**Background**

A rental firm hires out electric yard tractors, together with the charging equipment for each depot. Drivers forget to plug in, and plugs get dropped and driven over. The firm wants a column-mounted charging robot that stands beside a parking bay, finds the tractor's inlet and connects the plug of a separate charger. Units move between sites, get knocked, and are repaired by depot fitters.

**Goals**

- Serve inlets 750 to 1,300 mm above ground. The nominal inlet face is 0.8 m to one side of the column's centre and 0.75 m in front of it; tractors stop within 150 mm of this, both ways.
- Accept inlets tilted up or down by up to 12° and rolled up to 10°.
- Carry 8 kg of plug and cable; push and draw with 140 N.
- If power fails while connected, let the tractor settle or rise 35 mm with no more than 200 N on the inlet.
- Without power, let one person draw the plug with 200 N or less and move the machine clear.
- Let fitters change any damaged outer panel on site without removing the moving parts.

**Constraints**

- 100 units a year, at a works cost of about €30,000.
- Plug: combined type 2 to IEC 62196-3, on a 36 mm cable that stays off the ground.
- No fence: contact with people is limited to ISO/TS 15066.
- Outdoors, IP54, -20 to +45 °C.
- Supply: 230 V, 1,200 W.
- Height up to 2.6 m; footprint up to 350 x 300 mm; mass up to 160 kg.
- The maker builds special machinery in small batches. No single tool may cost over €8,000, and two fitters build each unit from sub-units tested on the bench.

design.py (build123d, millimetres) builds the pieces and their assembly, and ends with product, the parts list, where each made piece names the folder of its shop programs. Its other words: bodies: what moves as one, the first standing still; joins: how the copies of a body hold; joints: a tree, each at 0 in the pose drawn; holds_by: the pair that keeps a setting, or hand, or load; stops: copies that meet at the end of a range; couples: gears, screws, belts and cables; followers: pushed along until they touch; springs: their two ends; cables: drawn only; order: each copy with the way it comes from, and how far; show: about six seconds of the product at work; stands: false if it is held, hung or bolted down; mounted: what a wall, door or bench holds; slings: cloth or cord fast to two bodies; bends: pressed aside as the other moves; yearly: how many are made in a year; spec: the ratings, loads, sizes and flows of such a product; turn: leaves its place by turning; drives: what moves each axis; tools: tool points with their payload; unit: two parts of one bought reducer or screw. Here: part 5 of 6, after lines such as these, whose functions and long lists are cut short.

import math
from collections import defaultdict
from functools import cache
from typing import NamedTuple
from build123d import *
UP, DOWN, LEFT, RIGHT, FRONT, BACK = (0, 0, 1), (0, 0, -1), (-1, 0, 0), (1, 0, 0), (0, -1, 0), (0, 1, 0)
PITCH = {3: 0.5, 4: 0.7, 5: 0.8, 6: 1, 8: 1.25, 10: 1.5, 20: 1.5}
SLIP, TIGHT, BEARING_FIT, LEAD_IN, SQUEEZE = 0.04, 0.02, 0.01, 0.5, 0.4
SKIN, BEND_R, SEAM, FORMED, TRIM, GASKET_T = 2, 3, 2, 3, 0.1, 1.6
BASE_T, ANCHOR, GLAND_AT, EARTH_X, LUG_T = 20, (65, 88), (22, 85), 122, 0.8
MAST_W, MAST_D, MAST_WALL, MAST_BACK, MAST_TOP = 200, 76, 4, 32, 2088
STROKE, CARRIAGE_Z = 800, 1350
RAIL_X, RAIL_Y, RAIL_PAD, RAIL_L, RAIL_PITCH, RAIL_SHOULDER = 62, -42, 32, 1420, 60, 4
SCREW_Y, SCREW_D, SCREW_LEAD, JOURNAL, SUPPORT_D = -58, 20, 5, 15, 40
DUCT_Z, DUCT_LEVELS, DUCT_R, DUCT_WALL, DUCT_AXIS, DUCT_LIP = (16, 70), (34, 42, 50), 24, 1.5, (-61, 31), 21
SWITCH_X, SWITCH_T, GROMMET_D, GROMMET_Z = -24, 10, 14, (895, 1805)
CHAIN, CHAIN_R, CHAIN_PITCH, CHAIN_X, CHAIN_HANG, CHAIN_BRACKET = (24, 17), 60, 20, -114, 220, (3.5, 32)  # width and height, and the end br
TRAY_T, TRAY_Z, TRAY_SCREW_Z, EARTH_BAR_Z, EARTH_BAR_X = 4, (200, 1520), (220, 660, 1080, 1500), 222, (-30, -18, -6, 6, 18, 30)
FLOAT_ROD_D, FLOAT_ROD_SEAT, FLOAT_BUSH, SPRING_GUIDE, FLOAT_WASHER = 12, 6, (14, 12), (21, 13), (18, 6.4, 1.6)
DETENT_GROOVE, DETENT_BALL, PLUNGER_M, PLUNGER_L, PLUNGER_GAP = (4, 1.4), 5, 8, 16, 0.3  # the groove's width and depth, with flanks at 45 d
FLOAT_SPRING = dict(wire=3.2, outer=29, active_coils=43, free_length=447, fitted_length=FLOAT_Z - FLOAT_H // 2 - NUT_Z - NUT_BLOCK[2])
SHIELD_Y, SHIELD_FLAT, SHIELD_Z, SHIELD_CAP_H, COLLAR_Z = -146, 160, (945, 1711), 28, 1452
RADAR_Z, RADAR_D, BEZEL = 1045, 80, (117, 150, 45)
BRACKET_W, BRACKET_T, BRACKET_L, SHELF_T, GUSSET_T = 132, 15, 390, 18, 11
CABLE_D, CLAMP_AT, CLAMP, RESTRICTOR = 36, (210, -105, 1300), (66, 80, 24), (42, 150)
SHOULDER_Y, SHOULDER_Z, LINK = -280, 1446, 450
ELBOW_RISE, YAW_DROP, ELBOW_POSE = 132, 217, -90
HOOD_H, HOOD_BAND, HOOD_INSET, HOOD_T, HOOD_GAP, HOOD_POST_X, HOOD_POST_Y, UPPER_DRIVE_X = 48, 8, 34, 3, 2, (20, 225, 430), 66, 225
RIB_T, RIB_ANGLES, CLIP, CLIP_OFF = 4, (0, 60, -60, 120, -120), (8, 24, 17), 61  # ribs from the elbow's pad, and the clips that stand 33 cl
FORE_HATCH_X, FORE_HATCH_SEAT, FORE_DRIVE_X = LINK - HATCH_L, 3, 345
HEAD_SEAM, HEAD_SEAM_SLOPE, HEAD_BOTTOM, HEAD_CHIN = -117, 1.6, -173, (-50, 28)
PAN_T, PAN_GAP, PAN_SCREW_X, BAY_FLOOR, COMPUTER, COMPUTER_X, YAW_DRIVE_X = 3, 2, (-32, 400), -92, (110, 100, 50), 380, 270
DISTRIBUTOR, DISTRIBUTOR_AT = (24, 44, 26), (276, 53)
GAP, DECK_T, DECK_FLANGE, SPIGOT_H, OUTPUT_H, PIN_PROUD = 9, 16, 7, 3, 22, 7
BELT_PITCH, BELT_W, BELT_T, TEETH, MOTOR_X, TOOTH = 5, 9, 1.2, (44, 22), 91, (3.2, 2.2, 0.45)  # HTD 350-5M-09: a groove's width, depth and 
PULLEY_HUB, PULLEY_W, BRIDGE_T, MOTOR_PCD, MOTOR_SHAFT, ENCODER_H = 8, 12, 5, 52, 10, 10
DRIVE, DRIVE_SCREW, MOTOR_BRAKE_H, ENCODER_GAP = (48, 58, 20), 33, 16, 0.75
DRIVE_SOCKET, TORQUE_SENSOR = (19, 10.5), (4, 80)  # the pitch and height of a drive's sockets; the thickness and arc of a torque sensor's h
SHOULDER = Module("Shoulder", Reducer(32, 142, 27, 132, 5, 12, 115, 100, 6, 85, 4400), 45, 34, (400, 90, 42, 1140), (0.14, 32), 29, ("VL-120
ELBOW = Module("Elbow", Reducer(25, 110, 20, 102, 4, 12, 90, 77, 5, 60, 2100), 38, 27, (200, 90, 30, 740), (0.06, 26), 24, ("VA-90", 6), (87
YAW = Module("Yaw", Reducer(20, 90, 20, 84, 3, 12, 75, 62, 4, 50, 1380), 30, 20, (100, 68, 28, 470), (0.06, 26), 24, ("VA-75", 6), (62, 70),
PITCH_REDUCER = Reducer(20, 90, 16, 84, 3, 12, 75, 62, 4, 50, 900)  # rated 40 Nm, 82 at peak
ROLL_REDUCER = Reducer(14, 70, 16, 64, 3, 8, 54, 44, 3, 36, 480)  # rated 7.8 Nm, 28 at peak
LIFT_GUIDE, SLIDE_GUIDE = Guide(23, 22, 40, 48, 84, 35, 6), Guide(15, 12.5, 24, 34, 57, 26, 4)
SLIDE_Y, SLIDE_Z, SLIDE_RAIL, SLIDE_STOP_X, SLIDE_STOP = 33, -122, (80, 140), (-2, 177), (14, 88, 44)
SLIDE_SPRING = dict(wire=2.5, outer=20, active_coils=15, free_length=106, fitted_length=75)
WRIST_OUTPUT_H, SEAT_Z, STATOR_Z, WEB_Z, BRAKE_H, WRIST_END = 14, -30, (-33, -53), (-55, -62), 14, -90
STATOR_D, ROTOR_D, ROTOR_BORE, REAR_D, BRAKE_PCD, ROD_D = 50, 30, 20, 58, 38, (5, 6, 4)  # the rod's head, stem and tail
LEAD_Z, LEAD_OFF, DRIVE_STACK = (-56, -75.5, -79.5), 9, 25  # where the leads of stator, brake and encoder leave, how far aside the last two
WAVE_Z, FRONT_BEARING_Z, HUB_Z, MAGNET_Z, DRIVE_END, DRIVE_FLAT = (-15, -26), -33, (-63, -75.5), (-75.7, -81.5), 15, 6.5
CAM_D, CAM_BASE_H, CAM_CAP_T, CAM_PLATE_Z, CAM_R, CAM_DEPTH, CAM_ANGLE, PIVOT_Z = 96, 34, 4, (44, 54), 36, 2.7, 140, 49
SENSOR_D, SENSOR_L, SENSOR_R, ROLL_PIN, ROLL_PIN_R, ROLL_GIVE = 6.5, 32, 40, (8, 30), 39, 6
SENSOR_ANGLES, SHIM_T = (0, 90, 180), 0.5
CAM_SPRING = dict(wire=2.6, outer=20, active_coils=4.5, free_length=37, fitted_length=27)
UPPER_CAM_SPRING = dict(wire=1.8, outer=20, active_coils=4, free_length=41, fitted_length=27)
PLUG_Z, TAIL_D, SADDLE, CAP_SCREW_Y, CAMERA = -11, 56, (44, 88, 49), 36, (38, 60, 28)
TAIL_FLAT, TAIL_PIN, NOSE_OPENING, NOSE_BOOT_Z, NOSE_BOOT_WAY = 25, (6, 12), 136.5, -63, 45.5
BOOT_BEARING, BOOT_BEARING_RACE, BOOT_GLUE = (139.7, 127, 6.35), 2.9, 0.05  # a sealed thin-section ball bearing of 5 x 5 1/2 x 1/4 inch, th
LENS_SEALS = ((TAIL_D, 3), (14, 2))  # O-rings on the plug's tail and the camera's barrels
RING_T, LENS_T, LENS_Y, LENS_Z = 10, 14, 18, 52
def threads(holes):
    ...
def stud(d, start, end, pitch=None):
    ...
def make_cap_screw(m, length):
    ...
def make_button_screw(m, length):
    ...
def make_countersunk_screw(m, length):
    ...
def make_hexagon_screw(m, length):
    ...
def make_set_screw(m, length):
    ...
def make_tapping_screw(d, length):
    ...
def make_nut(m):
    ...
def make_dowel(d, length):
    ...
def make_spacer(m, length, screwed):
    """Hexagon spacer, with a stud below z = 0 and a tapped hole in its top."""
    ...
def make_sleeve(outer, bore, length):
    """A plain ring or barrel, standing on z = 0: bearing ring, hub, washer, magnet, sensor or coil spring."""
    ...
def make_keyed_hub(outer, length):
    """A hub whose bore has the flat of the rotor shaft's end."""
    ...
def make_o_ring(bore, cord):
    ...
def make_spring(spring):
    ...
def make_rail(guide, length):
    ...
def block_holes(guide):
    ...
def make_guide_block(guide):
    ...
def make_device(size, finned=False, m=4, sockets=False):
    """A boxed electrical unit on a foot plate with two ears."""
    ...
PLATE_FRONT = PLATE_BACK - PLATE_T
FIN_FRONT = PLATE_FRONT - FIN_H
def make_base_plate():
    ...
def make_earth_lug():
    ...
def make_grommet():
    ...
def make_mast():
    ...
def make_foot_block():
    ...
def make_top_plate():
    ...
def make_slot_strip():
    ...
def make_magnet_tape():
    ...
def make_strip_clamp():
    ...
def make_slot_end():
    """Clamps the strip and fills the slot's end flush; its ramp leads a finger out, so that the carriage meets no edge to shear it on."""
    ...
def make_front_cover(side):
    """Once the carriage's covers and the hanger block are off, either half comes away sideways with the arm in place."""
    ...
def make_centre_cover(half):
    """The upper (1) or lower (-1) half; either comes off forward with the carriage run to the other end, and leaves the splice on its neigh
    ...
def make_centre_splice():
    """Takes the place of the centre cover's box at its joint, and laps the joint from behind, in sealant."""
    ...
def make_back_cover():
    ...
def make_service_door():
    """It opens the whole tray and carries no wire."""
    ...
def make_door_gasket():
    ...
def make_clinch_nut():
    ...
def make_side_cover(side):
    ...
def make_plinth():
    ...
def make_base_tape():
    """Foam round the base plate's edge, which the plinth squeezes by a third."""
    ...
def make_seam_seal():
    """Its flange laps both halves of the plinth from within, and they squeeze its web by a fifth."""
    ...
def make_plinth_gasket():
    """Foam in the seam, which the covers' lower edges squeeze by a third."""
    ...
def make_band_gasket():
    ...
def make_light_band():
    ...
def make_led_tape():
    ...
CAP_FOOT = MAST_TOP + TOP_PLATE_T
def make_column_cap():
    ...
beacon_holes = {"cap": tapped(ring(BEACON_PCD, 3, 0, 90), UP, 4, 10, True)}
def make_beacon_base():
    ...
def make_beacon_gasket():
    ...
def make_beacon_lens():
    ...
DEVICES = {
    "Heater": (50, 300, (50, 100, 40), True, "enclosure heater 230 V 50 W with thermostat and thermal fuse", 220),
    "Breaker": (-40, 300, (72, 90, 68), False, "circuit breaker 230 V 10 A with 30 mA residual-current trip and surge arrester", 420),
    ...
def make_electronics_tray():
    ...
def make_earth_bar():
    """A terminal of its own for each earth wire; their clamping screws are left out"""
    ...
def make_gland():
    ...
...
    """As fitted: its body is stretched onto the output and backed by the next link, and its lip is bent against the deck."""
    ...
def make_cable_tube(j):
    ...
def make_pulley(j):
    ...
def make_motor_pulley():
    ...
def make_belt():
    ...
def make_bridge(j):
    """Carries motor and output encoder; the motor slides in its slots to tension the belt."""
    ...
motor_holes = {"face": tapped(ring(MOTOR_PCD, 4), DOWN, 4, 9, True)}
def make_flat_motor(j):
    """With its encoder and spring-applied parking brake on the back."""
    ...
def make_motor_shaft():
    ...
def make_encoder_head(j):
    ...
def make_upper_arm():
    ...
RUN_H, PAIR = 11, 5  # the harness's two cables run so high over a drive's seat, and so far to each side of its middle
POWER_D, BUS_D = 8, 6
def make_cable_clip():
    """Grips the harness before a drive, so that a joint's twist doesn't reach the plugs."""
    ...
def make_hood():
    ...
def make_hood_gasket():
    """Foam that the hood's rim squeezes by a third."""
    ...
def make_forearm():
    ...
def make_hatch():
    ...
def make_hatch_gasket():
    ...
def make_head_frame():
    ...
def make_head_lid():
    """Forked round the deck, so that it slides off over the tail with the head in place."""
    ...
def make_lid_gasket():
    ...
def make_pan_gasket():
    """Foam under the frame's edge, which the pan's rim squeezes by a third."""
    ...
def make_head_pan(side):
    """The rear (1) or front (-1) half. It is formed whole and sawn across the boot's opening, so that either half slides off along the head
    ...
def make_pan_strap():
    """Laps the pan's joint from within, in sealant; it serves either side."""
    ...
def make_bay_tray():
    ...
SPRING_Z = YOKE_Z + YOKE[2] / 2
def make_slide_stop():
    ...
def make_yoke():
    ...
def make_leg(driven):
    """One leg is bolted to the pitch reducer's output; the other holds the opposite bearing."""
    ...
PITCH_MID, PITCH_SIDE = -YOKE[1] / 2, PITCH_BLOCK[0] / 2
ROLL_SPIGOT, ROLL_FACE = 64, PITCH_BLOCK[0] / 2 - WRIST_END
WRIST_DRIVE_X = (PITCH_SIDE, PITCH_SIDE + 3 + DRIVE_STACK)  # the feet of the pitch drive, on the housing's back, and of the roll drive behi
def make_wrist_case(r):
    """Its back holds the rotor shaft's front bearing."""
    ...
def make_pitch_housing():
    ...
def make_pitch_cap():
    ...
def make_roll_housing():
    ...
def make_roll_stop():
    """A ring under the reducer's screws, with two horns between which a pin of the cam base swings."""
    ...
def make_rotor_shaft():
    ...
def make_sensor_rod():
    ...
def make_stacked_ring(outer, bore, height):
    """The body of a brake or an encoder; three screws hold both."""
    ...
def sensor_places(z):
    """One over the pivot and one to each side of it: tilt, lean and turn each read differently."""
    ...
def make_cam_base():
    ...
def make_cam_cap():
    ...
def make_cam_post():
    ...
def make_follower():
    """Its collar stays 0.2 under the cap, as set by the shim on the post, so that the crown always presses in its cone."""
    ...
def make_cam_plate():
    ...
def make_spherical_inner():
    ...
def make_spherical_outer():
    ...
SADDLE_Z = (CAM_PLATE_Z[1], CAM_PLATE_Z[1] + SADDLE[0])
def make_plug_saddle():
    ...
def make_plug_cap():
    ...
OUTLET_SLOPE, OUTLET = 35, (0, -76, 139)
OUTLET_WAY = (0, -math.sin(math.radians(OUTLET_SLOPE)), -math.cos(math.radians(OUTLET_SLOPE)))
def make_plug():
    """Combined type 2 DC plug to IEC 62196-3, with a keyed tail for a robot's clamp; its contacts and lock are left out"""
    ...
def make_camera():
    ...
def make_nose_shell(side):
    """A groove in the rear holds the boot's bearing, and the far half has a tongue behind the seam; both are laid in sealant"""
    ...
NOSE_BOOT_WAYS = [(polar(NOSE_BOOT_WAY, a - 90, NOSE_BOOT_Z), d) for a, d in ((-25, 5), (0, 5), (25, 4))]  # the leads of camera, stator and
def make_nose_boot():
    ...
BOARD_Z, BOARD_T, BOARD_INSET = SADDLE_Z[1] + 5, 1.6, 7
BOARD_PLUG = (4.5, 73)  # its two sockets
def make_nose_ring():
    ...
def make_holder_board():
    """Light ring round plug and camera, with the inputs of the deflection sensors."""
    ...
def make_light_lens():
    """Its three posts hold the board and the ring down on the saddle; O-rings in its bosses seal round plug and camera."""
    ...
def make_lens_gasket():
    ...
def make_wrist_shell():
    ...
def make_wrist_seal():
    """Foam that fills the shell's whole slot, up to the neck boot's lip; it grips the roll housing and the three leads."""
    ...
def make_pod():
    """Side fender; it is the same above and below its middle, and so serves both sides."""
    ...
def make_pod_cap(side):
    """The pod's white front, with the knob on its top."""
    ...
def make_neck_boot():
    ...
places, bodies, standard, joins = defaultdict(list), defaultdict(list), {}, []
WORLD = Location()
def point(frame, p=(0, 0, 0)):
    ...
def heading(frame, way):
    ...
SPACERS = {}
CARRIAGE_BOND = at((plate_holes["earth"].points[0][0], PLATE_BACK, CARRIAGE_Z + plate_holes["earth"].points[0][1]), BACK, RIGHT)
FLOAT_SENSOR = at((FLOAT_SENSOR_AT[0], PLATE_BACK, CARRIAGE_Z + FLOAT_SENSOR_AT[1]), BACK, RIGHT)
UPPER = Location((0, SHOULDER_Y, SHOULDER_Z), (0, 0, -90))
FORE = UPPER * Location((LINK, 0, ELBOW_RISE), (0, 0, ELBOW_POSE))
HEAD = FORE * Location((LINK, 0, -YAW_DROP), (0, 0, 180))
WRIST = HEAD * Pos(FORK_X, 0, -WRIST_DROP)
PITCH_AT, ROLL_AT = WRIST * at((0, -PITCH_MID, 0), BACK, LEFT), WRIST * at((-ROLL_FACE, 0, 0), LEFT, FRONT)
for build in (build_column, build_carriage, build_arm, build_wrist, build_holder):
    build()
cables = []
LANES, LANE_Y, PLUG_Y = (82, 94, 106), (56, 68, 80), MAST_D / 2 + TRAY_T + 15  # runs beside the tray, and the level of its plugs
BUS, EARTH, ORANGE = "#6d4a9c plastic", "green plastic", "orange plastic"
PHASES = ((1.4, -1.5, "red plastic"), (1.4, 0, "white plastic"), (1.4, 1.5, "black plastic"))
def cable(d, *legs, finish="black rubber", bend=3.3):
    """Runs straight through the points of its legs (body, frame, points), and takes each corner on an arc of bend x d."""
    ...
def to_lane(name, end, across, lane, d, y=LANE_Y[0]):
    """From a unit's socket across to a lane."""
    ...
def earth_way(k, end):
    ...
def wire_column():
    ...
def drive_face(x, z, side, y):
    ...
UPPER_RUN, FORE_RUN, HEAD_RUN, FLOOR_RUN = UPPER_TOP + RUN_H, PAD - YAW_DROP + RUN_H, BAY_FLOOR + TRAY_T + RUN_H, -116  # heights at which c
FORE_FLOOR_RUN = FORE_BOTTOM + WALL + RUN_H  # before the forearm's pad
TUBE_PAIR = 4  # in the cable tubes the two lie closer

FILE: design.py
def through_chain(across, out, end=CHAIN_END):
    """The legs of a cable that lies in the energy chain, from over its fixed end to its moving end."""
    x, r = CHAIN_X + across, CHAIN_R + out
    loop = [(x, r * math.cos(a), CHAIN_LOOP - r * math.sin(a)) for a in (math.radians(15 + 30 * k) for k in range(6))]
    loop = [(x, y / math.cos(math.pi / 12), CHAIN_LOOP + (z - CHAIN_LOOP) / math.cos(math.pi / 12)) for x, y, z in loop]
    return ("frame", WORLD, (x, r, end), *loop[:3]), ("carriage", WORLD, *loop[3:], (x, -r, end))


def through_duct(d, feed, across, out, level, *legs, finish):
    """From the tray through chain and duct; the legs go on from the duct's mouth."""
    x, y, z, (centre, front) = CHAIN_X + across, CHAIN_R + out, CARRIAGE_Z + level, DUCT_AXIS
    lane, mouth = PLATE_FRONT - front + DUCT_R, centre + DUCT_R
    bend = [(-80, lane, z), (centre + 0.414 * DUCT_R, lane, z), (mouth, lane - 0.586 * DUCT_R, z)]
    cable(d, ("frame", WORLD, *feed, (x, y, feed[-1][2])), *through_chain(across, out), ("carriage", WORLD, (x, -y, z), *bend), *legs, finish=finish, bend=3)


def torque_lead(j, way):
    """From a torque sensor's rim out past the reducer's posts; way is 1 where the module stands up in its link, and -1 where it hangs."""
    z = way * (OUTPUT_H + j.length + TORQUE_SENSOR[0] / 2)
    return [(0, way * r, z) for r in (torque_sensor_rim(j), j.reducer.case_d / 2 + 15)]


def wire_arm():
    """Power and bus pass the energy chain and the three hollow joints, from drive to drive. In the arm each is a bundle of loose PTFE cores in a sleeve,
    which bears 360 degrees a metre, and is clipped only before the drives: a joint's twist spreads over 0.5 to 0.65 m, at 180 to 270 degrees a metre."""
    top, mouth, clip = CARRIAGE_Z + 46, DUCT_AXIS[0] + DUCT_R, FORE_DRIVE_X - CLIP_OFF
    cable(CHAIN[1], *through_chain(0, 0, CHAIN_END - CHAIN_PITCH), finish="black plastic")  # the energy chain's links
    power = [*to_lane("Contactor", 1, -8, -LANES[1], POWER_D, LANE_Y[1] + 2), (-LANES[1], LANE_Y[1] + 2, 1250), (-LANES[0] + 10, LANE_Y[1] + 8, top)]
    bus = to_lane("Motion controller", 1, -30, -70, BUS_D, LANE_Y[0])
    for d, side, feed, lie, level, finish in ((POWER_D, -1, power, (-4.5, 0), DUCT_LEVELS[1], ORANGE), (BUS_D, 1, bus, (5.5, -3), DUCT_LEVELS[2], BUS)):
        y, inside, z = side * PAIR, side * TUBE_PAIR + (d == POWER_D) * 0.5, CARRIAGE_Z + level
        through_duct(d, feed, *lie, level, ("carriage", WORLD, (mouth, -165, z), (y, -215, z), (y, SHOULDER_Y, z), (y, SHOULDER_Y, SHOULDER_Z)),
                     ("upper arm", UPPER, (0, y, UPPER_RUN), drive_face(UPPER_DRIVE_X, UPPER_RUN, -1, y)), finish=finish)
        cable(d, ("upper arm", UPPER, drive_face(UPPER_DRIVE_X, UPPER_RUN, 1, y), (LINK, y, UPPER_RUN), (LINK, y, ELBOW_RISE)),
              ("forearm", FORE, (0, y, -150), (230, y, FORE_FLOOR_RUN), (clip + 12, y, FORE_FLOOR_RUN), (clip + 30, y, FORE_RUN), drive_face(FORE_DRIVE_X, FORE_RUN, -1, y)), finish=finish)
        loop = [(0, -inside, FLOOR_RUN), (-44, -inside, FLOOR_RUN), (-74, -side * 40, -92), (-30, -side * 78, -86), (120, -side * 72, HEAD_RUN), (176, -y, HEAD_RUN)]  # slack, round the yaw module
        cable(d, ("forearm", FORE, drive_face(FORE_DRIVE_X, FORE_RUN, 1, y), (LINK - 36, y, FORE_RUN), (LINK, inside, FORE_RUN), (LINK, inside, -YAW_DROP - 12)),
              ("head", HEAD, *loop, drive_face(YAW_DRIVE_X, HEAD_RUN, -1, -y)), finish=finish)
    x, y = DISTRIBUTOR_AT
    cable(6, ("head", HEAD, drive_face(YAW_DRIVE_X, HEAD_RUN, 1, 16), (317, 16, HEAD_RUN), (317, y, HEAD_RUN), (x + DISTRIBUTOR[1] / 2, y, HEAD_RUN)), finish=ORANGE, bend=3)
    cable(4, ("head", HEAD, (x + DISTRIBUTOR[1] / 2, y + 6, HEAD_RUN + 4), (COMPUTER_X - 30, y + 12, HEAD_RUN + 4), (COMPUTER_X - 30, COMPUTER[1] / 2, HEAD_RUN + 4)), finish="grey plastic")
    cable(4, ("head", HEAD, drive_face(YAW_DRIVE_X, HEAD_RUN, 1, -5), (COMPUTER_X - COMPUTER[0] / 2, -5, HEAD_RUN)), finish=BUS)

    low, groove = CARRIAGE_Z + DUCT_LEVELS[0], (sum(LEAD_GROOVE[:2]) / 2, FIN_FRONT - LEAD_GROOVE_DEPTH + 2.5)
    radar = [(mouth, -156, low), (groove[0], -156, CARRIAGE_Z), (*groove, CARRIAGE_Z - 8), (*groove, CARRIAGE_Z - BRACKET_L / 2 - 10), (0, SHIELD_Y + 9, RADAR_Z + BEZEL[1] / 2), (0, SHIELD_Y + 9, RADAR_Z + RADAR_D / 2)]
    feed = [*to_lane("Safety controller", 1, -12, -74, 4, LANE_Y[2]), (-74, LANE_Y[2], top - 12)]
    through_duct(4, feed, 6.5, 3.8, DUCT_LEVELS[0], ("carriage", WORLD, *radar), finish="yellow plastic")
    (x, y, z), (across, out), over = point(FLOAT_SENSOR, (0, -14, SWITCH_T / 2)), (0.8, -4.6), top + 16
    feed = [*to_lane("Safety controller", 1, 0, -72, 3, LANE_Y[1]), (-72, LANE_Y[1], top - 22), (CHAIN_X + across, CHAIN_R + out, top - 22)]
    cable(3, ("frame", WORLD, *feed), *through_chain(across, out), ("carriage", WORLD, (CHAIN_X + across, -CHAIN_R - out, over), (-88, y + 5, over), (x + 4, y + 5, over), (x + 4, y + 5, CARRIAGE_Z), (x, y, z + 40), (x, y, z)), finish="yellow plastic")
    (x, y, z), lane = point(CARRIAGE_BOND, (0, 12, 2 * LUG_T)), (-LANES[0] - 6, MAST_D / 2 + TRAY_T + 6)
    cable(4, ("frame", WORLD, earth_way(0, -1), (*earth_way(0, -1)[:2], 190), (lane[0] + 10, lane[1], 190), (lane[0] + 10, lane[1], top - 16), (CHAIN_X + 1.8, CHAIN_R + 3.8, top - 16)), *through_chain(1.8, 3.8),
          ("carriage", WORLD, (CHAIN_X + 1.8, -CHAIN_R - 3.8, top - 16), (x, y + 2, top - 16), (x, y, z)), finish=EARTH)

    # The leads of each motor, output encoder and torque sensor go to the drive in the same link.
    for j, body, frame, way, x, run in ((SHOULDER, "upper arm", UPPER, 1, UPPER_DRIVE_X, UPPER_RUN), (ELBOW, "forearm", FORE, -1, FORE_DRIVE_X, FORE_RUN)):
        face, e = -way * bridge_z(j), 0.71 * (j.tube_d / 2 + 9)
        turn, flat = (run, []) if way > 0 else (-150, [250])
        cable(5, (body, frame, (MOTOR_X - 42, 16, face + way * 18), (24, 16, face + way * 18), (24, 16, turn), *[(a, 16, run) for a in flat], drive_face(x, run, -1, 16)), finish="orange plastic")
        cable(3, (body, frame, (e, -e, face + way * ENCODER_H), (e, -e, turn), *[(a, -e, run) for a in flat], drive_face(x, run, -1, -e)), finish="grey plastic")
        start, (_, y, z) = torque_lead(j, way)
        across = [(0, y, 120), (60, 64, 156), (60, -24, 156), (60, -24, run)] if way > 0 else [(0, y, -130), (60, -24, -162), (250, -24, run)]
        cable(3, (body, frame, start, (0, y, z), *across, drive_face(x, run, -1, -24)), finish="yellow plastic")
    face = bridge_z(YAW)
    cable(5, ("head", HEAD, (MOTOR_X + 24, 24, face - 10), (190, 24, HEAD_RUN), drive_face(YAW_DRIVE_X, HEAD_RUN, -1, 24)), finish="orange plastic")

    def to_yaw_drive(y):
        return (50, y - 30, -99), (130, y - 30, -99), (190, y, HEAD_RUN), drive_face(YAW_DRIVE_X, HEAD_RUN, -1, y)

    cable(3, ("head", HEAD, (16, -11, face - ENCODER_H), (16, -11, -101), *to_yaw_drive(-16)), finish="grey plastic")
    start, (_, y, z) = torque_lead(YAW, -1)
    cable(3, ("head", HEAD, start, (0, y, z), (0, y, -99), *to_yaw_drive(-24)), finish="yellow plastic")

    x = SLIDE_STOP_X[0] + SLIDE_STOP[0] / 2 - 0.5 - SENSOR_L
    cable(3, ("head", HEAD, (x, 0, SPRING_Z), (x - 11, 0, SPRING_Z), (x - 11, 0, -101), (-20, -30, -101), *to_yaw_drive(-20)), finish="grey plastic")


def wire_wrist():
    """Four cables drop from the bay through the head's floor and the boot, behind the yoke."""
    under, (x, y), (pitch, roll) = -PITCH_SIDE - 14, DISTRIBUTOR_AT, (x + DRIVE_SOCKET[1] for x in WRIST_DRIVE_X)
    fuses, face, low, gap = x - DISTRIBUTOR[1] / 2, DRIVE[0] / 2, -DRIVE_SOCKET[0], YAW_DRIVE_X + DRIVE[0] / 2 + 16

    def drop(y, x, *start):
        return ("head", HEAD, *start, (x, y, start[-1][2]), (x, y, HEAD_BOTTOM))

    def from_socket(x, side, z, reach):
        """Out of a lower socket of a wrist drive, and down past its foot."""
        return (x, side * face, z), (x, side * (face + reach), z), (x, side * (face + reach), -44)

    power = drop(17, 144, (fuses, y - 5, -70), (215, y - 5, -70), (185, 17, -66))
    bus = drop(-17, 130, drive_face(YAW_DRIVE_X, HEAD_RUN, 1, low), (gap, low, HEAD_RUN), (gap, low, -44))
    for d, z, reach, feed, finish in ((6, -4.5, 30, power, ORANGE), (5, 4.5, 20, bus, BUS)):  # into the roll drive's middle socket, and from its other side on to the pitch drive
        cable(d, feed, ("wrist", WRIST, (roll, face + reach, 48), (roll, face + reach, z), (roll, face, z)), finish=finish, bend=3)
        cable(4, ("wrist", WRIST, (roll, -face, z), (roll, -face - 16, z), (pitch, -face - 16, z), (pitch, -face, z)), finish=finish)
    y, x, turns, reach = LEAD_Z[0] - 1.3 - PITCH_MID, 1.3 - ROLL_FACE - LEAD_Z[0], STATOR_Z[1] - LEAD_Z[0] + 1.3, 19.5
    for d, off, finish in PHASES:  # of both stators
        cable(d, ("wrist", WRIST, *from_socket(pitch + off, 1, low, 10), (pitch + off, y + off, under + 7), (20, y + off, under + 7), (off, y, under + 7), (off, y, -reach), (off, y + turns, -reach)), finish=finish, bend=3)
        rise = [(x + 22, off, -NOSE_BOOT_WAY), (x, off, -NOSE_BOOT_WAY), (x, off, -reach), (x - turns, off, -reach)]
        cable(d, ("wrist", WRIST, *from_socket(roll - off, 1, low, 10), (roll - off, off, under), (-30, off, under), *rise), finish=finish, bend=3)
    for k, (z, rim) in enumerate(zip(LEAD_Z[1:], (STATOR_D / 2, 23))):  # brake and encoder of both joints
        y, x, reach, level, pin = z - PITCH_MID, -ROLL_FACE - z, math.sqrt(rim ** 2 - LEAD_OFF ** 2), under - 2 + 4 * k, (low + 3 - 6 * k, 20 - 6 * k)
        cable(3, ("wrist", WRIST, *from_socket(pitch, -1, *pin), (pitch, -17 - 4 * k, under + 3), (20, -17 - 4 * k, under + 3), (-LEAD_OFF, y, under + 3), (-LEAD_OFF, y, -reach)), finish="grey plastic", bend=3)
        cable(3, ("wrist", WRIST, *from_socket(roll, -1, *pin), (roll, -LEAD_OFF, level), (x, -LEAD_OFF, level), (x, -LEAD_OFF, -reach)), finish="grey plastic", bend=3)
    camera = drop(17, 130, (COMPUTER_X - COMPUTER[0] / 2, -35, HEAD_RUN), (gap, -35, HEAD_RUN), (gap, -35, -37), (260, 17, -37)), [(-14, LENS_Z + 6, 20), (-14, LENS_Z + 6, SADDLE_Z[1] - CAMERA[0])], BUS
    board = drop(-17, 144, (fuses, DISTRIBUTOR_AT[1] + 6, -70), (225, DISTRIBUTOR_AT[1] + 6, -70), (175, -17, -54)), [(BOARD_PLUG[0], BOARD_PLUG[1] - 8, 26), (*BOARD_PLUG, 56), (*BOARD_PLUG, BOARD_Z - 4)], "grey plastic"
    for side, ((a, b, _), d), (feed, tail, finish) in zip((1, -1), NOSE_BOOT_WAYS[::2], (camera, board)):
        cable(d, feed, ("wrist", WRIST, (112, side * 20, 50), (112, side * 20, under - 3), (0, side * 18, under - 9), (-46, side * 18, under + 2)), ("wrist", ROLL_AT, (a, b, NOSE_BOOT_Z - 16), (a, b, -29)),
              ("nose", ROLL_AT, (-side * 52, -14, -22), (-side * 52, 32, -18), *tail), finish=finish, bend=3)
    for x, y, z in sensor_places(CAM_BASE_H + CAM_CAP_T - SENSOR_L):  # three branches of one lead
        over = [(1.1 * x, 44, -5), (0.4 * x, 66, 20)] if y < 1 else [(-BOARD_PLUG[0], BOARD_PLUG[1] - 11, -5)]
        cable(3, ("roll", ROLL_AT, (x, y, z), (x, y, -5)), ("nose", ROLL_AT, *over, (-BOARD_PLUG[0], BOARD_PLUG[1], 56), (-BOARD_PLUG[0], BOARD_PLUG[1], BOARD_Z - 4)), finish="grey plastic", bend=3)


def hang_charging_cable():
    """From the plug in a deep loop to the carriage's clamp, and behind the column in a second loop, clear of the ground, to the charger's outlet; the lift draws its slack from that one."""
    (x, y, z), sleeve_end = CLAMP_AT, RESTRICTOR[1] / 2
    outlet, way = Vector(point(ROLL_AT, OUTLET)), Vector(heading(ROLL_AT, OUTLET_WAY))
    through = [("nose", outlet, way), ("carriage", (-190, -660, 645), (0.8, 0.2, -0.53)), ("carriage", (210, -540, 488), (0.94, 0.33, 0)), ("carriage", (430, -420, 680), (0, 0.3, 0.95)),
               ("carriage", (310, -330, 1130), (-0.3, 0.2, 0.93)), ("carriage", (x, y - sleeve_end, z), BACK), ("carriage", (x, y + sleeve_end, z), BACK),
               ("carriage", (170, 150, 1130), (-0.3, 0.35, -0.89)), ("frame", (70, 310, 960), (-0.5, 0.87, 0)), ("frame", (0, 460, 1130), (-0.1, 0.3, 0.95)), ("frame", (0, 640, 1400), BACK)]
    cables.append({"d": CABLE_D, "finish": "black rubber", "through": [[body, [round(v, 1) for v in p], [round(v, 3) for v in way]] for body, p, way in through]})


for build in (wire_column, wire_arm, wire_wrist, hang_charging_cable):
    build()


def copies(piece, shape):
    return [place * shape for place in places[piece]]


if __name__ == "__main__":
    assembly = Compound(children=[
        *copies("Base plate", make_base_plate()),  # Base plate
        *copies("Base tape", make_base_tape()),  # Base tape
        *copies("Mast", make_mast()),  # Mast
        *copies("Cable gland", make_gland()),  # Cable gland
        *copies("Lock washer", make_sleeve(11, 6.4, LUG_T)),  # Lock washer
        *copies("Earth lug", make_earth_lug()),  # Earth lug
        *copies("Lift rail", make_rail(LIFT_GUIDE, RAIL_L)),  # Lift rail
        *copies("Lift block", make_guide_block(LIFT_GUIDE)),  # Lift block
        *copies("Grommet", make_grommet()),  # Grommet
        *copies("Limit switch", make_limit_switch()),  # Limit switch
        *copies("Foot block", make_foot_block()),  # Foot block
        *copies("Needle bearing", make_sleeve(26, 20.1, 12)),  # Needle bearing
        *copies("Lift motor", make_lift_motor()),  # Lift motor
        *copies("Lift rotor", make_lift_rotor()),  # Lift rotor
        *copies("Coupling", make_coupling()),  # Coupling
        *copies("Ball screw", make_ball_screw()),  # Ball screw
        *copies("Ball nut", make_ball_nut()),  # Ball nut
        *copies("Needle race", make_sleeve(20, JOURNAL, 12)),  # Needle race
        *copies("Nut block", make_nut_block()),  # Nut block
        *copies("Float rod", make_float_rod()),  # Float rod
        *copies("Spring guide", make_spring_guide()),  # Spring guide
        *copies("Float spring", make_spring(FLOAT_SPRING)),  # Float spring
        *copies("Float block", make_float_block()),  # Float block
        *copies("Float bush", make_sleeve(FLOAT_BUSH[0] + 2 * TIGHT, FLOAT_ROD_D + 0.08, FLOAT_BUSH[1])),  # Float bush
        *copies("Float washer", make_sleeve(*FLOAT_WASHER)),  # Float washer
        *copies("Plunger", make_plunger()),  # Plunger
        *copies("Plunger ball", make_ball(DETENT_BALL)),  # Plunger ball
        *copies("Float sensor", make_limit_switch()),  # Float sensor
        *copies("Top plate", make_top_plate()),  # Top plate
        *copies("Screw support", make_screw_support()),  # Screw support
        *copies("Screw support inner", make_sleeve(22, JOURNAL, 33)),  # Screw support inner
        *copies("Locknut", make_sleeve(25, JOURNAL, 8)),  # Locknut
        *copies("Buffer", make_buffer()),  # Buffer
        *copies("Carriage plate", make_carriage_plate()),  # Carriage plate
        *copies("Cable anchor", make_cable_anchor()),  # Cable anchor
        *copies("Energy chain fixed end", make_chain_end(1)),  # Energy chain fixed end
        *copies("Energy chain moving end", make_chain_end(-1)),  # Energy chain moving end
        *copies("Cable duct", make_cable_duct()),  # Cable duct
        *copies("Strip shoe", make_strip_shoe()),  # Strip shoe
        *copies("Slot strip", make_slot_strip()),  # Slot strip
        *copies("Strip clamp", make_strip_clamp()),  # Strip clamp
        *copies("Slot end", make_slot_end()),  # Slot end
        *copies("Magnet tape", make_magnet_tape()),  # Magnet tape
        *copies("Fin", make_fin()),  # Fin
        *copies("Electronics tray", make_electronics_tray()),  # Electronics tray
        *copies("Heater", make_device(*DEVICES["Heater"][2:4])),  # Heater
        *copies("Breaker", make_device(*DEVICES["Breaker"][2:4])),  # Breaker
        *copies("Supply 48 V", make_device(*DEVICES["Supply 48 V"][2:4])),  # Supply 48 V
        *copies("Supply 24 V", make_device(*DEVICES["Supply 24 V"][2:4])),  # Supply 24 V
        *copies("Contactor", make_device(*DEVICES["Contactor"][2:4])),  # Contactor
        *copies("Lift drive", make_device(*DEVICES["Lift drive"][2:4])),  # Lift drive
        *copies("Brake chopper", make_device(*DEVICES["Brake chopper"][2:4])),  # Brake chopper
        *copies("Safety controller", make_device(*DEVICES["Safety controller"][2:4])),  # Safety controller
        *copies("Motion controller", make_device(*DEVICES["Motion controller"][2:4])),  # Motion controller
        *copies("Router", make_device(*DEVICES["Router"][2:4])),  # Router
        *copies("Fuse block", make_device(*DEVICES["Fuse block"][2:4])),  # Fuse block
        *copies("Earth bar", make_earth_bar()),  # Earth bar
        *copies("Plinth", make_plinth()),  # Plinth
        *copies("Seam seal", make_seam_seal()),  # Seam seal
        *copies("Plinth gasket", make_plinth_gasket()),  # Plinth gasket
        *copies("Lower centre cover", make_centre_cover(-1)),  # Lower centre cover
        *copies("Upper centre cover", make_centre_cover(1)),  # Upper centre cover
        *copies("Centre splice", make_centre_splice()),  # Centre splice
        *copies("Left front cover", make_front_cover(-1)),  # Left front cover
        *copies("Right front cover", make_front_cover(1)),  # Right front cover
        *copies("Back cover", make_back_cover()),  # Back cover
        *copies("Clinch nut M4", make_clinch_nut()),  # Clinch nut M4
        *copies("Door gasket", make_door_gasket()),  # Door gasket
        *copies("Service door", make_service_door()),  # Service door
        *copies("Stop button", make_panel_unit(22, (40, 32), 40)),  # Stop button
        *copies("Panel nut M22", make_panel_nut(22)),  # Panel nut M22
        *copies("Isolator", make_panel_unit(22, (34, 26), 40)),  # Isolator
        *copies("Vent", make_panel_unit(12, (18, 8), 10)),  # Vent
        *copies("Panel nut M12", make_panel_nut(12)),  # Panel nut M12
        *copies("Nut M6", make_nut(6)),  # Nut M6
        *copies("Left cover", make_side_cover(-1)),  # Left cover
        *copies("Right cover", make_side_cover(1)),  # Right cover
        *copies("Column cap", make_column_cap()),  # Column cap
        *copies("Beacon gasket", make_beacon_gasket()),  # Beacon gasket
        *copies("Beacon base", make_beacon_base()),  # Beacon base
        *copies("Beacon lens", make_beacon_lens()),  # Beacon lens
        *copies("Light band", make_light_band()),  # Light band
        *copies("LED tape", make_led_tape()),  # LED tape
        *copies("Band gasket", make_band_gasket()),  # Band gasket
        *copies("Sealing washer M5", make_sleeve(9.5, 5, GASKET_T + SQUEEZE)),  # Sealing washer M5
        *copies("Shoulder bracket", make_shoulder_bracket()),  # Shoulder bracket
        *copies("Hanger block", make_hanger_block()),  # Hanger block
        *copies("Shield", make_carriage_sheet(SHIELD_SHEET, shield_holes, SHIELD_WINDOWS)),  # Shield
        *copies("Collar", make_carriage_sheet(COLLAR_SHEET, collar_holes)),  # Collar
        *copies("Shield foot", make_shield_end()),  # Shield foot
        *copies("Collar cap", make_shield_end()),  # Collar cap
        *copies("Lap strip", make_lap_strip()),  # Lap strip
        *copies("End wiper", make_end_wiper()),  # End wiper
        *copies("Side wiper", make_side_wiper()),  # Side wiper
        *copies("Shelf gasket", make_shelf_gasket()),  # Shelf gasket
        *copies("Radar bezel", make_radar_bezel()),  # Radar bezel
        *copies("Radar", make_radar()),  # Radar
        *copies("Cable hanger", make_cable_hanger()),  # Cable hanger
        *copies("Cable clamp", make_cable_clamp()),  # Cable clamp
        *copies("Bend restrictor", make_bend_restrictor()),  # Bend restrictor
        *copies("Upper arm", make_upper_arm()),  # Upper arm
        *copies("Shoulder deck", make_deck(SHOULDER)),  # Shoulder deck
        *copies("Shoulder reducer case", make_reducer_case(SHOULDER)),  # Shoulder reducer case

        *copies("Shoulder torque sensor", make_torque_sensor(SHOULDER)),  # Shoulder torque sensor
        *copies("Shoulder reducer output", make_reducer_output(SHOULDER.reducer, OUTPUT_H, SHOULDER.tube_d + 0.05)),  # Shoulder reducer output
        *copies("Shoulder wave generator", make_wave_generator(SHOULDER)),  # Shoulder wave generator
        *copies("Shoulder seal", make_v_ring(SHOULDER)),  # Shoulder seal
        *copies("Shoulder cable tube", make_cable_tube(SHOULDER)),  # Shoulder cable tube
        *copies("Shoulder pulley", make_pulley(SHOULDER)),  # Shoulder pulley
        *copies("Shoulder bridge", make_bridge(SHOULDER)),  # Shoulder bridge
        *copies("Shoulder motor", make_flat_motor(SHOULDER)),  # Shoulder motor
        *copies("Shoulder motor shaft", make_motor_shaft()),  # Shoulder motor shaft
        *copies("Motor pulley", make_motor_pulley()),  # Motor pulley
        *copies("Belt", make_belt()),  # Belt
        *copies("Shoulder encoder head", make_encoder_head(SHOULDER)),  # Shoulder encoder head
        *copies("Shoulder encoder ring", make_sleeve(SHOULDER.tube_d + 10, SHOULDER.tube_d - 0.55, 8)),  # Shoulder encoder ring
        *copies("Joint drive", make_device(DRIVE, True, 3, True)),  # Joint drive
        *copies("Cable clip", make_cable_clip()),  # Cable clip
        *copies("Chin", make_chin()),  # Chin
        *copies("Chin plate", make_chin_plate()),  # Chin plate
        *copies("Chin gasket", make_chin_gasket()),  # Chin gasket
        *copies("Forearm", make_forearm()),  # Forearm
        *copies("Elbow deck", make_deck(ELBOW)),  # Elbow deck
        *copies("Elbow reducer case", make_reducer_case(ELBOW)),  # Elbow reducer case
        *copies("Elbow torque sensor", make_torque_sensor(ELBOW)),  # Elbow torque sensor
        *copies("Elbow reducer output", make_reducer_output(ELBOW.reducer, OUTPUT_H, ELBOW.tube_d + 0.05)),  # Elbow reducer output
        *copies("Elbow wave generator", make_wave_generator(ELBOW)),  # Elbow wave generator
        *copies("Elbow seal", make_v_ring(ELBOW)),  # Elbow seal
        *copies("Elbow cable tube", make_cable_tube(ELBOW)),  # Elbow cable tube
        *copies("Elbow pulley", make_pulley(ELBOW)),  # Elbow pulley
        *copies("Elbow bridge", make_bridge(ELBOW)),  # Elbow bridge
        *copies("Elbow motor", make_flat_motor(ELBOW)),  # Elbow motor
        *copies("Elbow motor shaft", make_motor_shaft()),  # Elbow motor shaft
        *copies("Elbow encoder head", make_encoder_head(ELBOW)),  # Elbow encoder head
        *copies("Elbow encoder ring", make_sleeve(ELBOW.tube_d + 10, ELBOW.tube_d - 0.55, 8)),  # Elbow encoder ring
        *copies("Hatch gasket", make_hatch_gasket()),  # Hatch gasket
        *copies("Hatch", make_hatch()),  # Hatch
        *copies("Hood gasket", make_hood_gasket()),  # Hood gasket
        *copies("Hood", make_hood()),  # Hood
        *copies("Sealing washer M4", make_sleeve(7.6, 4, GASKET_T + SQUEEZE)),  # Sealing washer M4
        *copies("Head frame", make_head_frame()),  # Head frame
        *copies("Yaw deck", make_deck(YAW)),  # Yaw deck
        *copies("Yaw reducer case", make_reducer_case(YAW)),  # Yaw reducer case
        *copies("Yaw torque sensor", make_torque_sensor(YAW)),  # Yaw torque sensor
        *copies("Yaw reducer output", make_reducer_output(YAW.reducer, OUTPUT_H, YAW.tube_d + 0.05)),  # Yaw reducer output
        *copies("Yaw wave generator", make_wave_generator(YAW)),  # Yaw wave generator
        *copies("Yaw seal", make_v_ring(YAW)),  # Yaw seal
        *copies("Yaw cable tube", make_cable_tube(YAW)),  # Yaw cable tube
        *copies("Yaw pulley", make_pulley(YAW)),  # Yaw pulley
        *copies("Yaw bridge", make_bridge(YAW)),  # Yaw bridge
        *copies("Yaw motor", make_flat_motor(YAW)),  # Yaw motor
        *copies("Yaw motor shaft", make_motor_shaft()),  # Yaw motor shaft
        *copies("Yaw encoder head", make_encoder_head(YAW)),  # Yaw encoder head
        *copies("Yaw encoder ring", make_sleeve(YAW.tube_d + 10, YAW.tube_d - 0.55, 8)),  # Yaw encoder ring
        *copies("Bay tray", make_bay_tray()),  # Bay tray
        *copies("Vision computer", make_device(COMPUTER, True, sockets=True)),  # Vision computer
        *copies("Distributor", make_device(DISTRIBUTOR, m=3)),  # Distributor
        *copies("Lid gasket", make_lid_gasket()),  # Lid gasket
        *copies("Head lid", make_head_lid()),  # Head lid
        *copies("Slide rail", make_rail(SLIDE_GUIDE, SLIDE_RAIL[1])),  # Slide rail
        *copies("Slide block", make_guide_block(SLIDE_GUIDE)),  # Slide block
        *copies("Slide stop", make_slide_stop()),  # Slide stop
        *copies("Slide sensor", make_sleeve(SENSOR_D, 0, SENSOR_L)),  # Slide sensor
        *copies("Yoke", make_yoke()),  # Yoke
        *copies("Slide spring", make_spring(SLIDE_SPRING)),  # Slide spring
        *copies("Pitch housing", make_pitch_housing()),  # Pitch housing
        *copies("Rotor bearing outer", make_sleeve(26, 20.4, 5)),  # Rotor bearing outer
        *copies("Rotor bearing inner", make_sleeve(19.9, 17, 5)),  # Rotor bearing inner
        *copies("Wrist stator", make_sleeve(STATOR_D - 0.05, ROTOR_D + 1, STATOR_Z[0] - STATOR_Z[1])),  # Wrist stator
        *copies("Rotor shaft", make_rotor_shaft()),  # Rotor shaft
        *copies("Wrist rotor", make_sleeve(ROTOR_D, ROTOR_BORE, 16)),  # Wrist rotor
        *copies("Pitch reducer case", make_wrist_case(PITCH_REDUCER)),  # Pitch reducer case
        *copies("Pitch reducer output", make_reducer_output(PITCH_REDUCER, WRIST_OUTPUT_H, ROD_D[0])),  # Pitch reducer output
        *copies("Pitch wave generator", make_keyed_hub(PITCH_REDUCER.out_d - 20.2, WAVE_Z[0] - WAVE_Z[1])),  # Pitch wave generator
        *copies("Sensor rod", make_sensor_rod()),  # Sensor rod
        *copies("Brake", make_stacked_ring(STATOR_D, 24.1, BRAKE_H)),  # Brake
        *copies("Brake hub", make_keyed_hub(24, HUB_Z[0] - HUB_Z[1])),  # Brake hub
        *copies("Wrist encoder", make_stacked_ring(46, 21, ENCODER_H)),  # Wrist encoder
        *copies("Motor magnet ring", make_sleeve(20, 14, 4)),  # Motor magnet ring
        *copies("Output magnet", make_sleeve(20, ROD_D[2], 4)),  # Output magnet
        *copies("Pitch cap", make_pitch_cap()),  # Pitch cap
        *copies("Drive leg", make_leg(True)),  # Drive leg
        *copies("Bearing leg", make_leg(False)),  # Bearing leg
        *copies("Pitch bearing outer", make_sleeve(37, 29.3, 7)),  # Pitch bearing outer
        *copies("Pitch bearing inner", make_sleeve(28.8, 25, 7)),  # Pitch bearing inner
        *copies("Pan gasket", make_pan_gasket()),  # Pan gasket
        *copies("Front pan", make_head_pan(-1)),  # Front pan
        *copies("Rear pan", make_head_pan(1)),  # Rear pan
        *copies("Pan strap", make_pan_strap()),  # Pan strap
        *copies("Neck boot", make_neck_boot()),  # Neck boot
        *copies("Roll housing", make_roll_housing()),  # Roll housing
        *copies("Roll reducer case", make_wrist_case(ROLL_REDUCER)),  # Roll reducer case
        *copies("Roll reducer output", make_reducer_output(ROLL_REDUCER, WRIST_OUTPUT_H, ROD_D[0])),  # Roll reducer output
        *copies("Roll wave generator", make_keyed_hub(ROLL_REDUCER.out_d - 20.2, WAVE_Z[0] - WAVE_Z[1])),  # Roll wave generator
        *copies("Roll stop", make_roll_stop()),  # Roll stop
        *copies("Nose boot", make_nose_boot()),  # Nose boot
        *copies("Boot bearing outer", make_sleeve(BOOT_BEARING[0], BOOT_BEARING[0] - 2 * BOOT_BEARING_RACE - 0.9, BOOT_BEARING[2])),  # Boot bearing outer
        *copies("Boot bearing inner", make_sleeve(BOOT_BEARING[1] + 2 * BOOT_BEARING_RACE, BOOT_BEARING[1], BOOT_BEARING[2])),  # Boot bearing inner
        *copies("Wrist seal", make_wrist_seal()),  # Wrist seal
        *copies("Wrist shell", make_wrist_shell()),  # Wrist shell
        *copies("Pod", make_pod()),  # Pod
        *copies("Near pod cap", make_pod_cap(1)),  # Near pod cap
        *copies("Far pod cap", make_pod_cap(-1)),  # Far pod cap
        *copies("Cam base", make_cam_base()),  # Cam base
        *copies("Cam post", make_cam_post()),  # Cam post
        *copies("Deflection sensor", make_sleeve(SENSOR_D, 0, SENSOR_L)),  # Deflection sensor
        *copies("Cam spring", make_spring(CAM_SPRING)),  # Cam spring
        *copies("Upper cam spring", make_spring(UPPER_CAM_SPRING)),  # Upper cam spring
        *copies("Follower", make_follower()),  # Follower
        *copies("Cam cap", make_cam_cap()),  # Cam cap
        *copies("Shim", make_sleeve(18, 12.1, SHIM_T)),  # Shim
        *copies("Cam plate", make_cam_plate()),  # Cam plate
        *copies("Spherical bearing outer", make_spherical_outer()),  # Spherical bearing outer
        *copies("Spherical bearing inner", make_spherical_inner()),  # Spherical bearing inner
        *copies("Magnet", make_sleeve(6, 0, 3)),  # Magnet
        *copies("Plug saddle", make_plug_saddle()),  # Plug saddle
        *copies("Camera", make_camera()),  # Camera
        *copies("Nose ring", make_nose_ring()),  # Nose ring
        *copies("Holder board", make_holder_board()),  # Holder board
        *copies("Light lens", make_light_lens()),  # Light lens
        *copies("Lens gasket", make_lens_gasket()),  # Lens gasket
        *copies("O-ring 56x3", make_o_ring(*LENS_SEALS[0])),  # O-ring 56x3
        *copies("O-ring 14x2", make_o_ring(*LENS_SEALS[1])),  # O-ring 14x2
        *copies("Plug", make_plug()),  # Plug
        *copies("Plug cap", make_plug_cap()),  # Plug cap
        *copies("Far nose shell", make_nose_shell(-1)),  # Far nose shell
        *copies("Near nose shell", make_nose_shell(1)),  # Near nose shell
        *copies("Button screw M3x8", make_button_screw(3, 8)),  # Button screw M3x8
        *copies("Button screw M3x30", make_button_screw(3, 30)),  # Button screw M3x30
        *copies("Button screw M4x8", make_button_screw(4, 8)),  # Button screw M4x8
        *copies("Button screw M4x10", make_button_screw(4, 10)),  # Button screw M4x10
        *copies("Button screw M4x12", make_button_screw(4, 12)),  # Button screw M4x12
        *copies("Button screw M5x10", make_button_screw(5, 10)),  # Button screw M5x10
        *copies("Button screw M5x12", make_button_screw(5, 12)),  # Button screw M5x12
        *copies("Button screw M5x16", make_button_screw(5, 16)),  # Button screw M5x16
        *copies("Button screw M6x10", make_button_screw(6, 10)),  # Button screw M6x10
        *copies("Button screw M6x12", make_button_screw(6, 12)),  # Button screw M6x12
        *copies("Button screw M6x20", make_button_screw(6, 20)),  # Button screw M6x20
        *copies("Button screw M8x12", make_button_screw(8, 12)),  # Button screw M8x12
        *copies("Cap screw M3x8", make_cap_screw(3, 8)),  # Cap screw M3x8
        *copies("Cap screw M3x10", make_cap_screw(3, 10)),  # Cap screw M3x10
        *copies("Cap screw M3x16", make_cap_screw(3, 16)),  # Cap screw M3x16
        *copies("Cap screw M3x25", make_cap_screw(3, 25)),  # Cap screw M3x25
        *copies("Cap screw M3x30", make_cap_screw(3, 30)),  # Cap screw M3x30
        *copies("Cap screw M4x8", make_cap_screw(4, 8)),  # Cap screw M4x8
        *copies("Cap screw M4x10", make_cap_screw(4, 10)),  # Cap screw M4x10
        *copies("Cap screw M4x14", make_cap_screw(4, 14)),  # Cap screw M4x14
        *copies("Cap screw M4x16", make_cap_screw(4, 16)),  # Cap screw M4x16
        *copies("Cap screw M4x25", make_cap_screw(4, 25)),  # Cap screw M4x25
        *copies("Cap screw M5x10", make_cap_screw(5, 10)),  # Cap screw M5x10
        *copies("Cap screw M5x14", make_cap_screw(5, 14)),  # Cap screw M5x14
        *copies("Cap screw M5x16", make_cap_screw(5, 16)),  # Cap screw M5x16
        *copies("Cap screw M5x18", make_cap_screw(5, 18)),  # Cap screw M5x18
        *copies("Cap screw M5x20", make_cap_screw(5, 20)),  # Cap screw M5x20
        *copies("Cap screw M5x25", make_cap_screw(5, 25)),  # Cap screw M5x25
        *copies("Cap screw M5x35", make_cap_screw(5, 35)),  # Cap screw M5x35
        *copies("Cap screw M5x45", make_cap_screw(5, 45)),  # Cap screw M5x45
        *copies("Cap screw M6x14", make_cap_screw(6, 14)),  # Cap screw M6x14
        *copies("Cap screw M6x20", make_cap_screw(6, 20)),  # Cap screw M6x20
        *copies("Cap screw M6x25", make_cap_screw(6, 25)),  # Cap screw M6x25
        *copies("Cap screw M6x30", make_cap_screw(6, 30)),  # Cap screw M6x30
        *copies("Cap screw M6x60", make_cap_screw(6, 60)),  # Cap screw M6x60
        *copies("Cap screw M8x20", make_cap_screw(8, 20)),  # Cap screw M8x20
        *copies("Cap screw M10x35", make_cap_screw(10, 35)),  # Cap screw M10x35
        *copies("Countersunk screw M3x8", make_countersunk_screw(3, 8)),  # Countersunk screw M3x8
        *copies("Countersunk screw M4x12", make_countersunk_screw(4, 12)),  # Countersunk screw M4x12
        *copies("Countersunk screw M4x16", make_countersunk_screw(4, 16)),  # Countersunk screw M4x16
        *copies("Countersunk screw M4x30", make_countersunk_screw(4, 30)),  # Countersunk screw M4x30
        *copies("Countersunk screw M5x16", make_countersunk_screw(5, 16)),  # Countersunk screw M5x16
        *copies("Countersunk screw M5x20", make_countersunk_screw(5, 20)),  # Countersunk screw M5x20
        *copies("Countersunk screw M6x20", make_countersunk_screw(6, 20)),  # Countersunk screw M6x20
        *copies("Dowel 6x12", make_dowel(6, 12)),  # Dowel 6x12
        *copies("Dowel 6x20", make_dowel(6, 20)),  # Dowel 6x20
        *copies("Dowel 8x16", make_dowel(8, 16)),  # Dowel 8x16
        *copies("Dowel 8x30", make_dowel(8, 30)),  # Dowel 8x30
        *copies("Dowel 10x30", make_dowel(10, 30)),  # Dowel 10x30
        *copies("Dowel 12x20", make_dowel(12, 20)),  # Dowel 12x20
        *copies("Dowel 12x60", make_dowel(12, 60)),  # Dowel 12x60
        *copies("Hexagon screw M4x12", make_hexagon_screw(4, 12)),  # Hexagon screw M4x12
        *copies("Set screw M4x6", make_set_screw(4, 6)),  # Set screw M4x6
        *copies("Spacer M3x25", make_spacer(*SPACERS["Spacer M3x25"])),  # Spacer M3x25
        *copies("Spacer M4x15", make_spacer(*SPACERS["Spacer M4x15"])),  # Spacer M4x15
        *copies("Spacer M4x45", make_spacer(*SPACERS["Spacer M4x45"])),  # Spacer M4x45
        *copies("Spacer M4x96", make_spacer(*SPACERS["Spacer M4x96"])),  # Spacer M4x96
        *copies("Spacer M5x18", make_spacer(*SPACERS["Spacer M5x18"])),  # Spacer M5x18
        *copies("Spacer M5x44", make_spacer(*SPACERS["Spacer M5x44"])),  # Spacer M5x44
        *copies("Spacer M5x48", make_spacer(*SPACERS["Spacer M5x48"])),  # Spacer M5x48
        *copies("Spacer M5x50", make_spacer(*SPACERS["Spacer M5x50"])),  # Spacer M5x50
        *copies("Spacer M5x55", make_spacer(*SPACERS["Spacer M5x55"])),  # Spacer M5x55
        *copies("Spacer M5x70", make_spacer(*SPACERS["Spacer M5x70"])),  # Spacer M5x70
        *copies("Spacer M5x85", make_spacer(*SPACERS["Spacer M5x85"])),  # Spacer M5x85
        *copies("Tapping screw 2.9x9.5", make_tapping_screw(2.9, 9.5)),  # Tapping screw 2.9x9.5
        *copies("Tapping screw 3.5x13", make_tapping_screw(3.5, 13)),  # Tapping screw 3.5x13
    ])

WHITE, LIGHT, GREY, DARK, BLACK = "#e9e7e4 paint", "#cfcdcb paint", "#6f6b68 paint", "#56534f paint", "#222224 plastic"
ALUMINIUM, SHEET, CAST, STAINLESS = "aluminium 6061-T6", "aluminium 5052-H32", "aluminium A356", "stainless steel 304"
MODULES = (SHOULDER, ELBOW, YAW)


def made(material, finish, *names):
    return {name: {"folder": name.lower().replace(" ", "_"), "material": material, "finish": finish} for name in names}


def bought(what, finish, grams, tapped_holes=(), **words):
    return {"bought": what, "finish": finish, "grams": grams, **({"threads": list(tapped_holes)} if tapped_holes else {}), **words}


def female(d, pitch, z0, z1):
    return {"male": False, "d": d, "pitch": pitch, "from": [0, 0, z0], "to": [0, 0, z1]}


def reducer_parts(name, r, kind):
    what = f"strain wave reducer size {r.size}, 100:1, {kind}, with crossed roller bearing"
    return {f"{name} reducer case": bought(what, "steel", round(0.45 * r.grams)), f"{name} reducer output": bought(what, "steel", round(0.4 * r.grams), threads(output_holes(r))), f"{name} wave generator": bought(what, "blackened steel", round(0.15 * r.grams))}


def module_parts(j):
    motor, encoder = f"flat servo motor 48 V {j.motor[0]} W with encoder and spring-applied parking brake 24 V {j.brake[0]} Nm", f"inductive absolute ring encoder 20 bit, bore {j.tube_d}, 5 V"
    reducer = reducer_parts(j.name, j.reducer, "hollow shaft, built-in two-channel torque sensor 5 V")
    return reducer | {
        f"{j.name} torque sensor": bought(reducer[f"{j.name} reducer case"]["bought"], "black plastic", 12),
        f"{j.name} motor": bought(motor, "black paint", j.motor[3] - 160, threads(motor_holes)), f"{j.name} motor shaft": bought(motor, "steel", 160),
        f"{j.name} encoder head": bought(encoder, "dark blue plastic", 25), f"{j.name} encoder ring": bought(encoder, "steel", 15),
        f"{j.name} seal": bought(f"V-ring lip seal {j.seal[0]} NBR for a shaft of {j.reducer.out_d}", "black rubber", 12, material="rubber NBR")}


LIFT_RAILS = "profile rail guide size 25, its blocks with wipers and long-term lubrication units"
LIFT_MOTOR, BALL_SCREW, SUPPORT = "servo motor 48 V 400 W IP65, 60 mm flange, with shaft seal, spring-applied brake 24 V 1.5 Nm and multiturn encoder", "ball screw 20 x 5 with flanged nut, wipers and long-term lubrication unit, ends machined, with a 6 mm hexagon socket", "fixed support FK15 with paired angular-contact bearings"
PLUNGER = "spring plunger M8 x 16 with hardened 5 mm ball, 30 to 60 N over 1.5 mm, with thread lock"
BEACON, WRIST_MOTOR = "LED beacon 24 V 5 W amber IP65", "frameless servo motor 50 x 14, 48 V 100 W"
BRAKE, DUAL_ENCODER, SPHERICAL = "spring-applied brake 24 V 0.6 Nm", "dual absolute encoder 19 bit 5 V, its two rings on steel hubs with H7 bores", "spherical plain bearing GE12, stainless with PTFE liner"
pieces = {
    **made("mild steel S235", "zinc steel", "Base plate"),
    **made("aluminium 6063-T6", "aluminium", "Mast"),
    **made("aluminium 6063-T6", GREY, "Lower centre cover", "Upper centre cover"),
    **made(ALUMINIUM, "aluminium", "Centre splice", "Foot block", "Top plate", "Hanger block", "Strip clamp", "Nut block", "Float block", "Carriage plate", "Slide stop", "Yoke", "Drive leg", "Bearing leg", "Pitch housing", "Pitch cap", "Cam base", "Plug saddle", "Plug cap", *[f"{j.name} {part}" for j in MODULES for part in ("pulley", "cable tube")]),
    **made(ALUMINIUM, "black anodised aluminium", "Fin", "Cable clamp", "Roll housing", *[f"{j.name} deck" for j in MODULES]),
    **made(SHEET, "aluminium", "Electronics tray", "Bay tray", "Lap strip", "Pan strap", *[f"{j.name} bridge" for j in MODULES]),
    **made(SHEET, GREY, "Left front cover", "Right front cover", "Back cover", "Service door", "Plinth"),
    **made(SHEET, WHITE, "Left cover", "Right cover", "Hatch", "Head lid"),
    **made(SHEET, DARK, "Shield", "Cable hanger"),
    **made(CAST, WHITE, "Upper arm", "Forearm", "Head frame"),
    **made(CAST, DARK, "Shoulder bracket"),
    "Slot strip": made("stainless steel 420", "#35322f paint", "Slot strip")["Slot strip"] | {"flexible": True},  # hard, magnetic spring band
    **made(STAINLESS, "stainless steel", "Roll stop"),
    **made("stainless steel 303", "stainless steel", "Rotor shaft", "Sensor rod", "Cam post"),
    **made("stainless steel 420", "stainless steel", "Cam plate", "Follower"),
    **made("phosphor bronze", "bronze", "Cam cap"),
    **made("spring steel", "zinc steel", "Cam spring", "Upper cam spring", "Slide spring", "Float spring"),
    **made("hardened shaft steel", "steel", "Float rod"),
    **made("acetal (POM)", "white plastic", "Spring guide"),
    **made("PA12", DARK, "Radar bezel"),
    **{name: {"folder": "shield_end", "material": "ABS", "finish": finish} for name, finish in (("Shield foot", DARK), ("Collar cap", LIGHT))},
    **made("ASA", "#56534f plastic", "Column cap", "Chin", "Chin plate"),
    **made("PA12", BLACK, "Cable anchor", "Cable duct", "Cable clip", "Strip shoe", "Wrist shell", "Near nose shell", "Far nose shell"),
    **made("PA12", GREY, "Pod"),
    **made("PA12", WHITE, "Near pod cap", "Far pod cap", "Nose ring", "Slot end"),
    **made(SHEET, LIGHT, "Collar"),
    **made("resin", "#5b9fc4 plastic", "Light lens"),
    **made("acrylic", "#f4fbff plastic", "Light band"),
    **made("ASA", "#cfcdcb plastic", "Hood"),
    **made("ASA", "#6f6b68 plastic", "Front pan", "Rear pan"),
    **made("rubber EPDM", "black rubber", "Neck boot", "Nose boot", "End wiper"),
    **made("foam", "black rubber", "Hood gasket", "Hatch gasket", "Lid gasket", "Pan gasket", "Wrist seal", "Plinth gasket", "Band gasket", "Door gasket", "Lens gasket", "Shelf gasket", "Chin gasket"),  # closed-cell EPDM, self-adhesive
    **made("FR4", "white", "Holder board"),  # conformally coated
    **{name: {"bought": what} for name, what in standard.items()},
    **{name: bought(f"hexagon spacer M{m} x {length}, male-female, stainless", "stainless steel", round(length * m / 14), [stud(m, (0, 0, 0), (0, 0, -screwed)), female(m, PITCH[m], length, length - 12)]) for name, (m, length, screwed) in SPACERS.items()},
    "Nut M6": {"bought": "ISO4032 M6"}, "Magnet": {"bought": "MAGNET 6x3"}, "Clinch nut M4": {"bought": "CLINCH M4"},
    **{f"O-ring {d}x{cord}": {"bought": f"ORING {d}x{cord}"} for d, cord in LENS_SEALS},
    "Shim": bought("shim ring 12 x 18 x 0.5, DIN 988, stainless, picked from a set in steps of 0.1", "stainless steel", 0.6),
    "Base tape": bought("closed-cell EPDM foam tape 15 x 1.5, self-adhesive, 900 long", "black rubber", 3, material="foam"),
    "Seam seal": bought("T-profile EPDM 16 x 3.5, self-adhesive, 128 long", "black rubber", 4, material="rubber EPDM"),
    "Side wiper": bought("lip wiper profile EPDM 10 x 15 with slip coating, self-adhesive, 707 long", "black rubber", 35, material="rubber EPDM"),
    "Magnet tape": bought("magnet tape 5 x 1, self-adhesive", "black plastic", 14),
    **{name: bought("plastic energy chain 18 x 13 inside, radius 60, 640 long, with end brackets and strain-relief combs", "black plastic", 9) for name in CHAIN_ENDS},
    "Earth bar": bought("six-way earth terminal bar, tinned brass", "brass", 85),
    "Bend restrictor": bought(f"bend restrictor sleeve EPDM for a {CABLE_D} mm cable", "black rubber", 70, material="rubber EPDM"),
    **{f"{name} bearing {side}": {"bought": f"BEARING {number}"} for name, number in (("Rotor", 6803), ("Pitch", 6805)) for side in ("outer", "inner")},
    "Grommet": bought(f"grommet EPDM for a {GROMMET_D} mm hole in {MAST_WALL} mm", "black rubber", 0.6, material="rubber EPDM"),
    "Needle bearing": bought("sealed drawn cup needle bearing HK 2012 RS", "steel", 14), "Needle race": bought("inner ring IR 15 x 20 x 12", "steel", 13),
    "Lock washer": bought("toothed lock washer M6, DIN 6797", "zinc steel", 0.4), "Earth lug": bought("ring terminal M6 for the earth wire, tinned copper", "copper", 0.9),
    "Cable gland": bought("cable gland M20 x 1.5", "black plastic", 15, [stud(20, (0, 0, 0), (0, 0, -10))]),
    "Lift rail": bought(LIFT_RAILS, "steel", 4500), "Lift block": bought(LIFT_RAILS, "steel", 510, threads(block_holes(LIFT_GUIDE))),
    "Slide rail": bought("profile rail guide size 15", "steel", 175), "Slide block": bought("profile rail guide size 15", "steel", 150, threads(block_holes(SLIDE_GUIDE))),
    "Limit switch": bought("inductive proximity sensor 24 V, range 4 mm on all metals", "yellow plastic", 15),
    "Float sensor": bought("side-sensing inductive position sensor 24 V, range 20 mm, two channels", "yellow plastic", 15),
    "Float bush": bought("dry-running polymer plain bearing 12 x 14 x 12", "grey plastic", 0.7), "Float washer": bought("large washer M6, ISO 7093", "zinc steel", 2.8),
    "Plunger": bought(PLUNGER, "blackened steel", 3.5, [stud(PLUNGER_M, (0, 0, PLUNGER_L), (0, 0, 0))]), "Plunger ball": bought(PLUNGER, "steel", 0.5),
    "Lift motor": bought(LIFT_MOTOR, "black paint", 1350), "Lift rotor": bought(LIFT_MOTOR, "steel", 400),
    "Coupling": bought("backlash-free jaw coupling 14 / 12 with clamp hubs", "aluminium", 70),
    "Ball screw": bought(BALL_SCREW, "steel", 3400, [stud(JOURNAL, (0, 0, CAP_FOOT + 14), (0, 0, THREAD_Z[1] + 45), 1)]), "Ball nut": bought(BALL_SCREW, "steel", 310),
    "Screw support": bought(SUPPORT, "blackened steel", 300), "Screw support inner": bought(SUPPORT, "steel", 50),
    "Locknut": bought("bearing locknut M15 x 1", "blackened steel", 20, [female(JOURNAL, 1, 0, 8)]),
    "Buffer": bought("rubber buffer 18 x 18 with M5 stud", "black rubber", 10, [stud(5, (0, 0, 0), (0, 0, -8))]),
    **{name: bought(what, "aluminium" if finned else "light grey plastic", grams) for name, (*_, finned, what, grams) in DEVICES.items()},
    "Stop button": bought("two-channel emergency stop button 24 V, 22 mm", "red plastic", 60, [stud(22, (0, 0, 0), (0, 0, -12), 1)]),
    "Isolator": bought("mains isolator switch 230 V 16 A, 22 mm", "black plastic", 70, [stud(22, (0, 0, 0), (0, 0, -12), 1)]),
    "Vent": bought("membrane vent M12", "grey plastic", 5, [stud(12, (0, 0, 0), (0, 0, -10), 1.5)]),
    "Panel nut M22": bought("panel nut M22 x 1", "black plastic", 4, [female(22, 1, 0, 5)]), "Panel nut M12": bought("panel nut M12 x 1.5", "black plastic", 2, [female(12, 1.5, 0, 5)]),
    "Beacon base": bought(BEACON, "#4a2a1c plastic", 120, threads(beacon_holes)), "Beacon lens": bought(BEACON, "#ffb81c plastic", 90),
    "Beacon gasket": bought("beacon gasket EPDM 90 x 2", "black rubber", 7, material="rubber EPDM"),
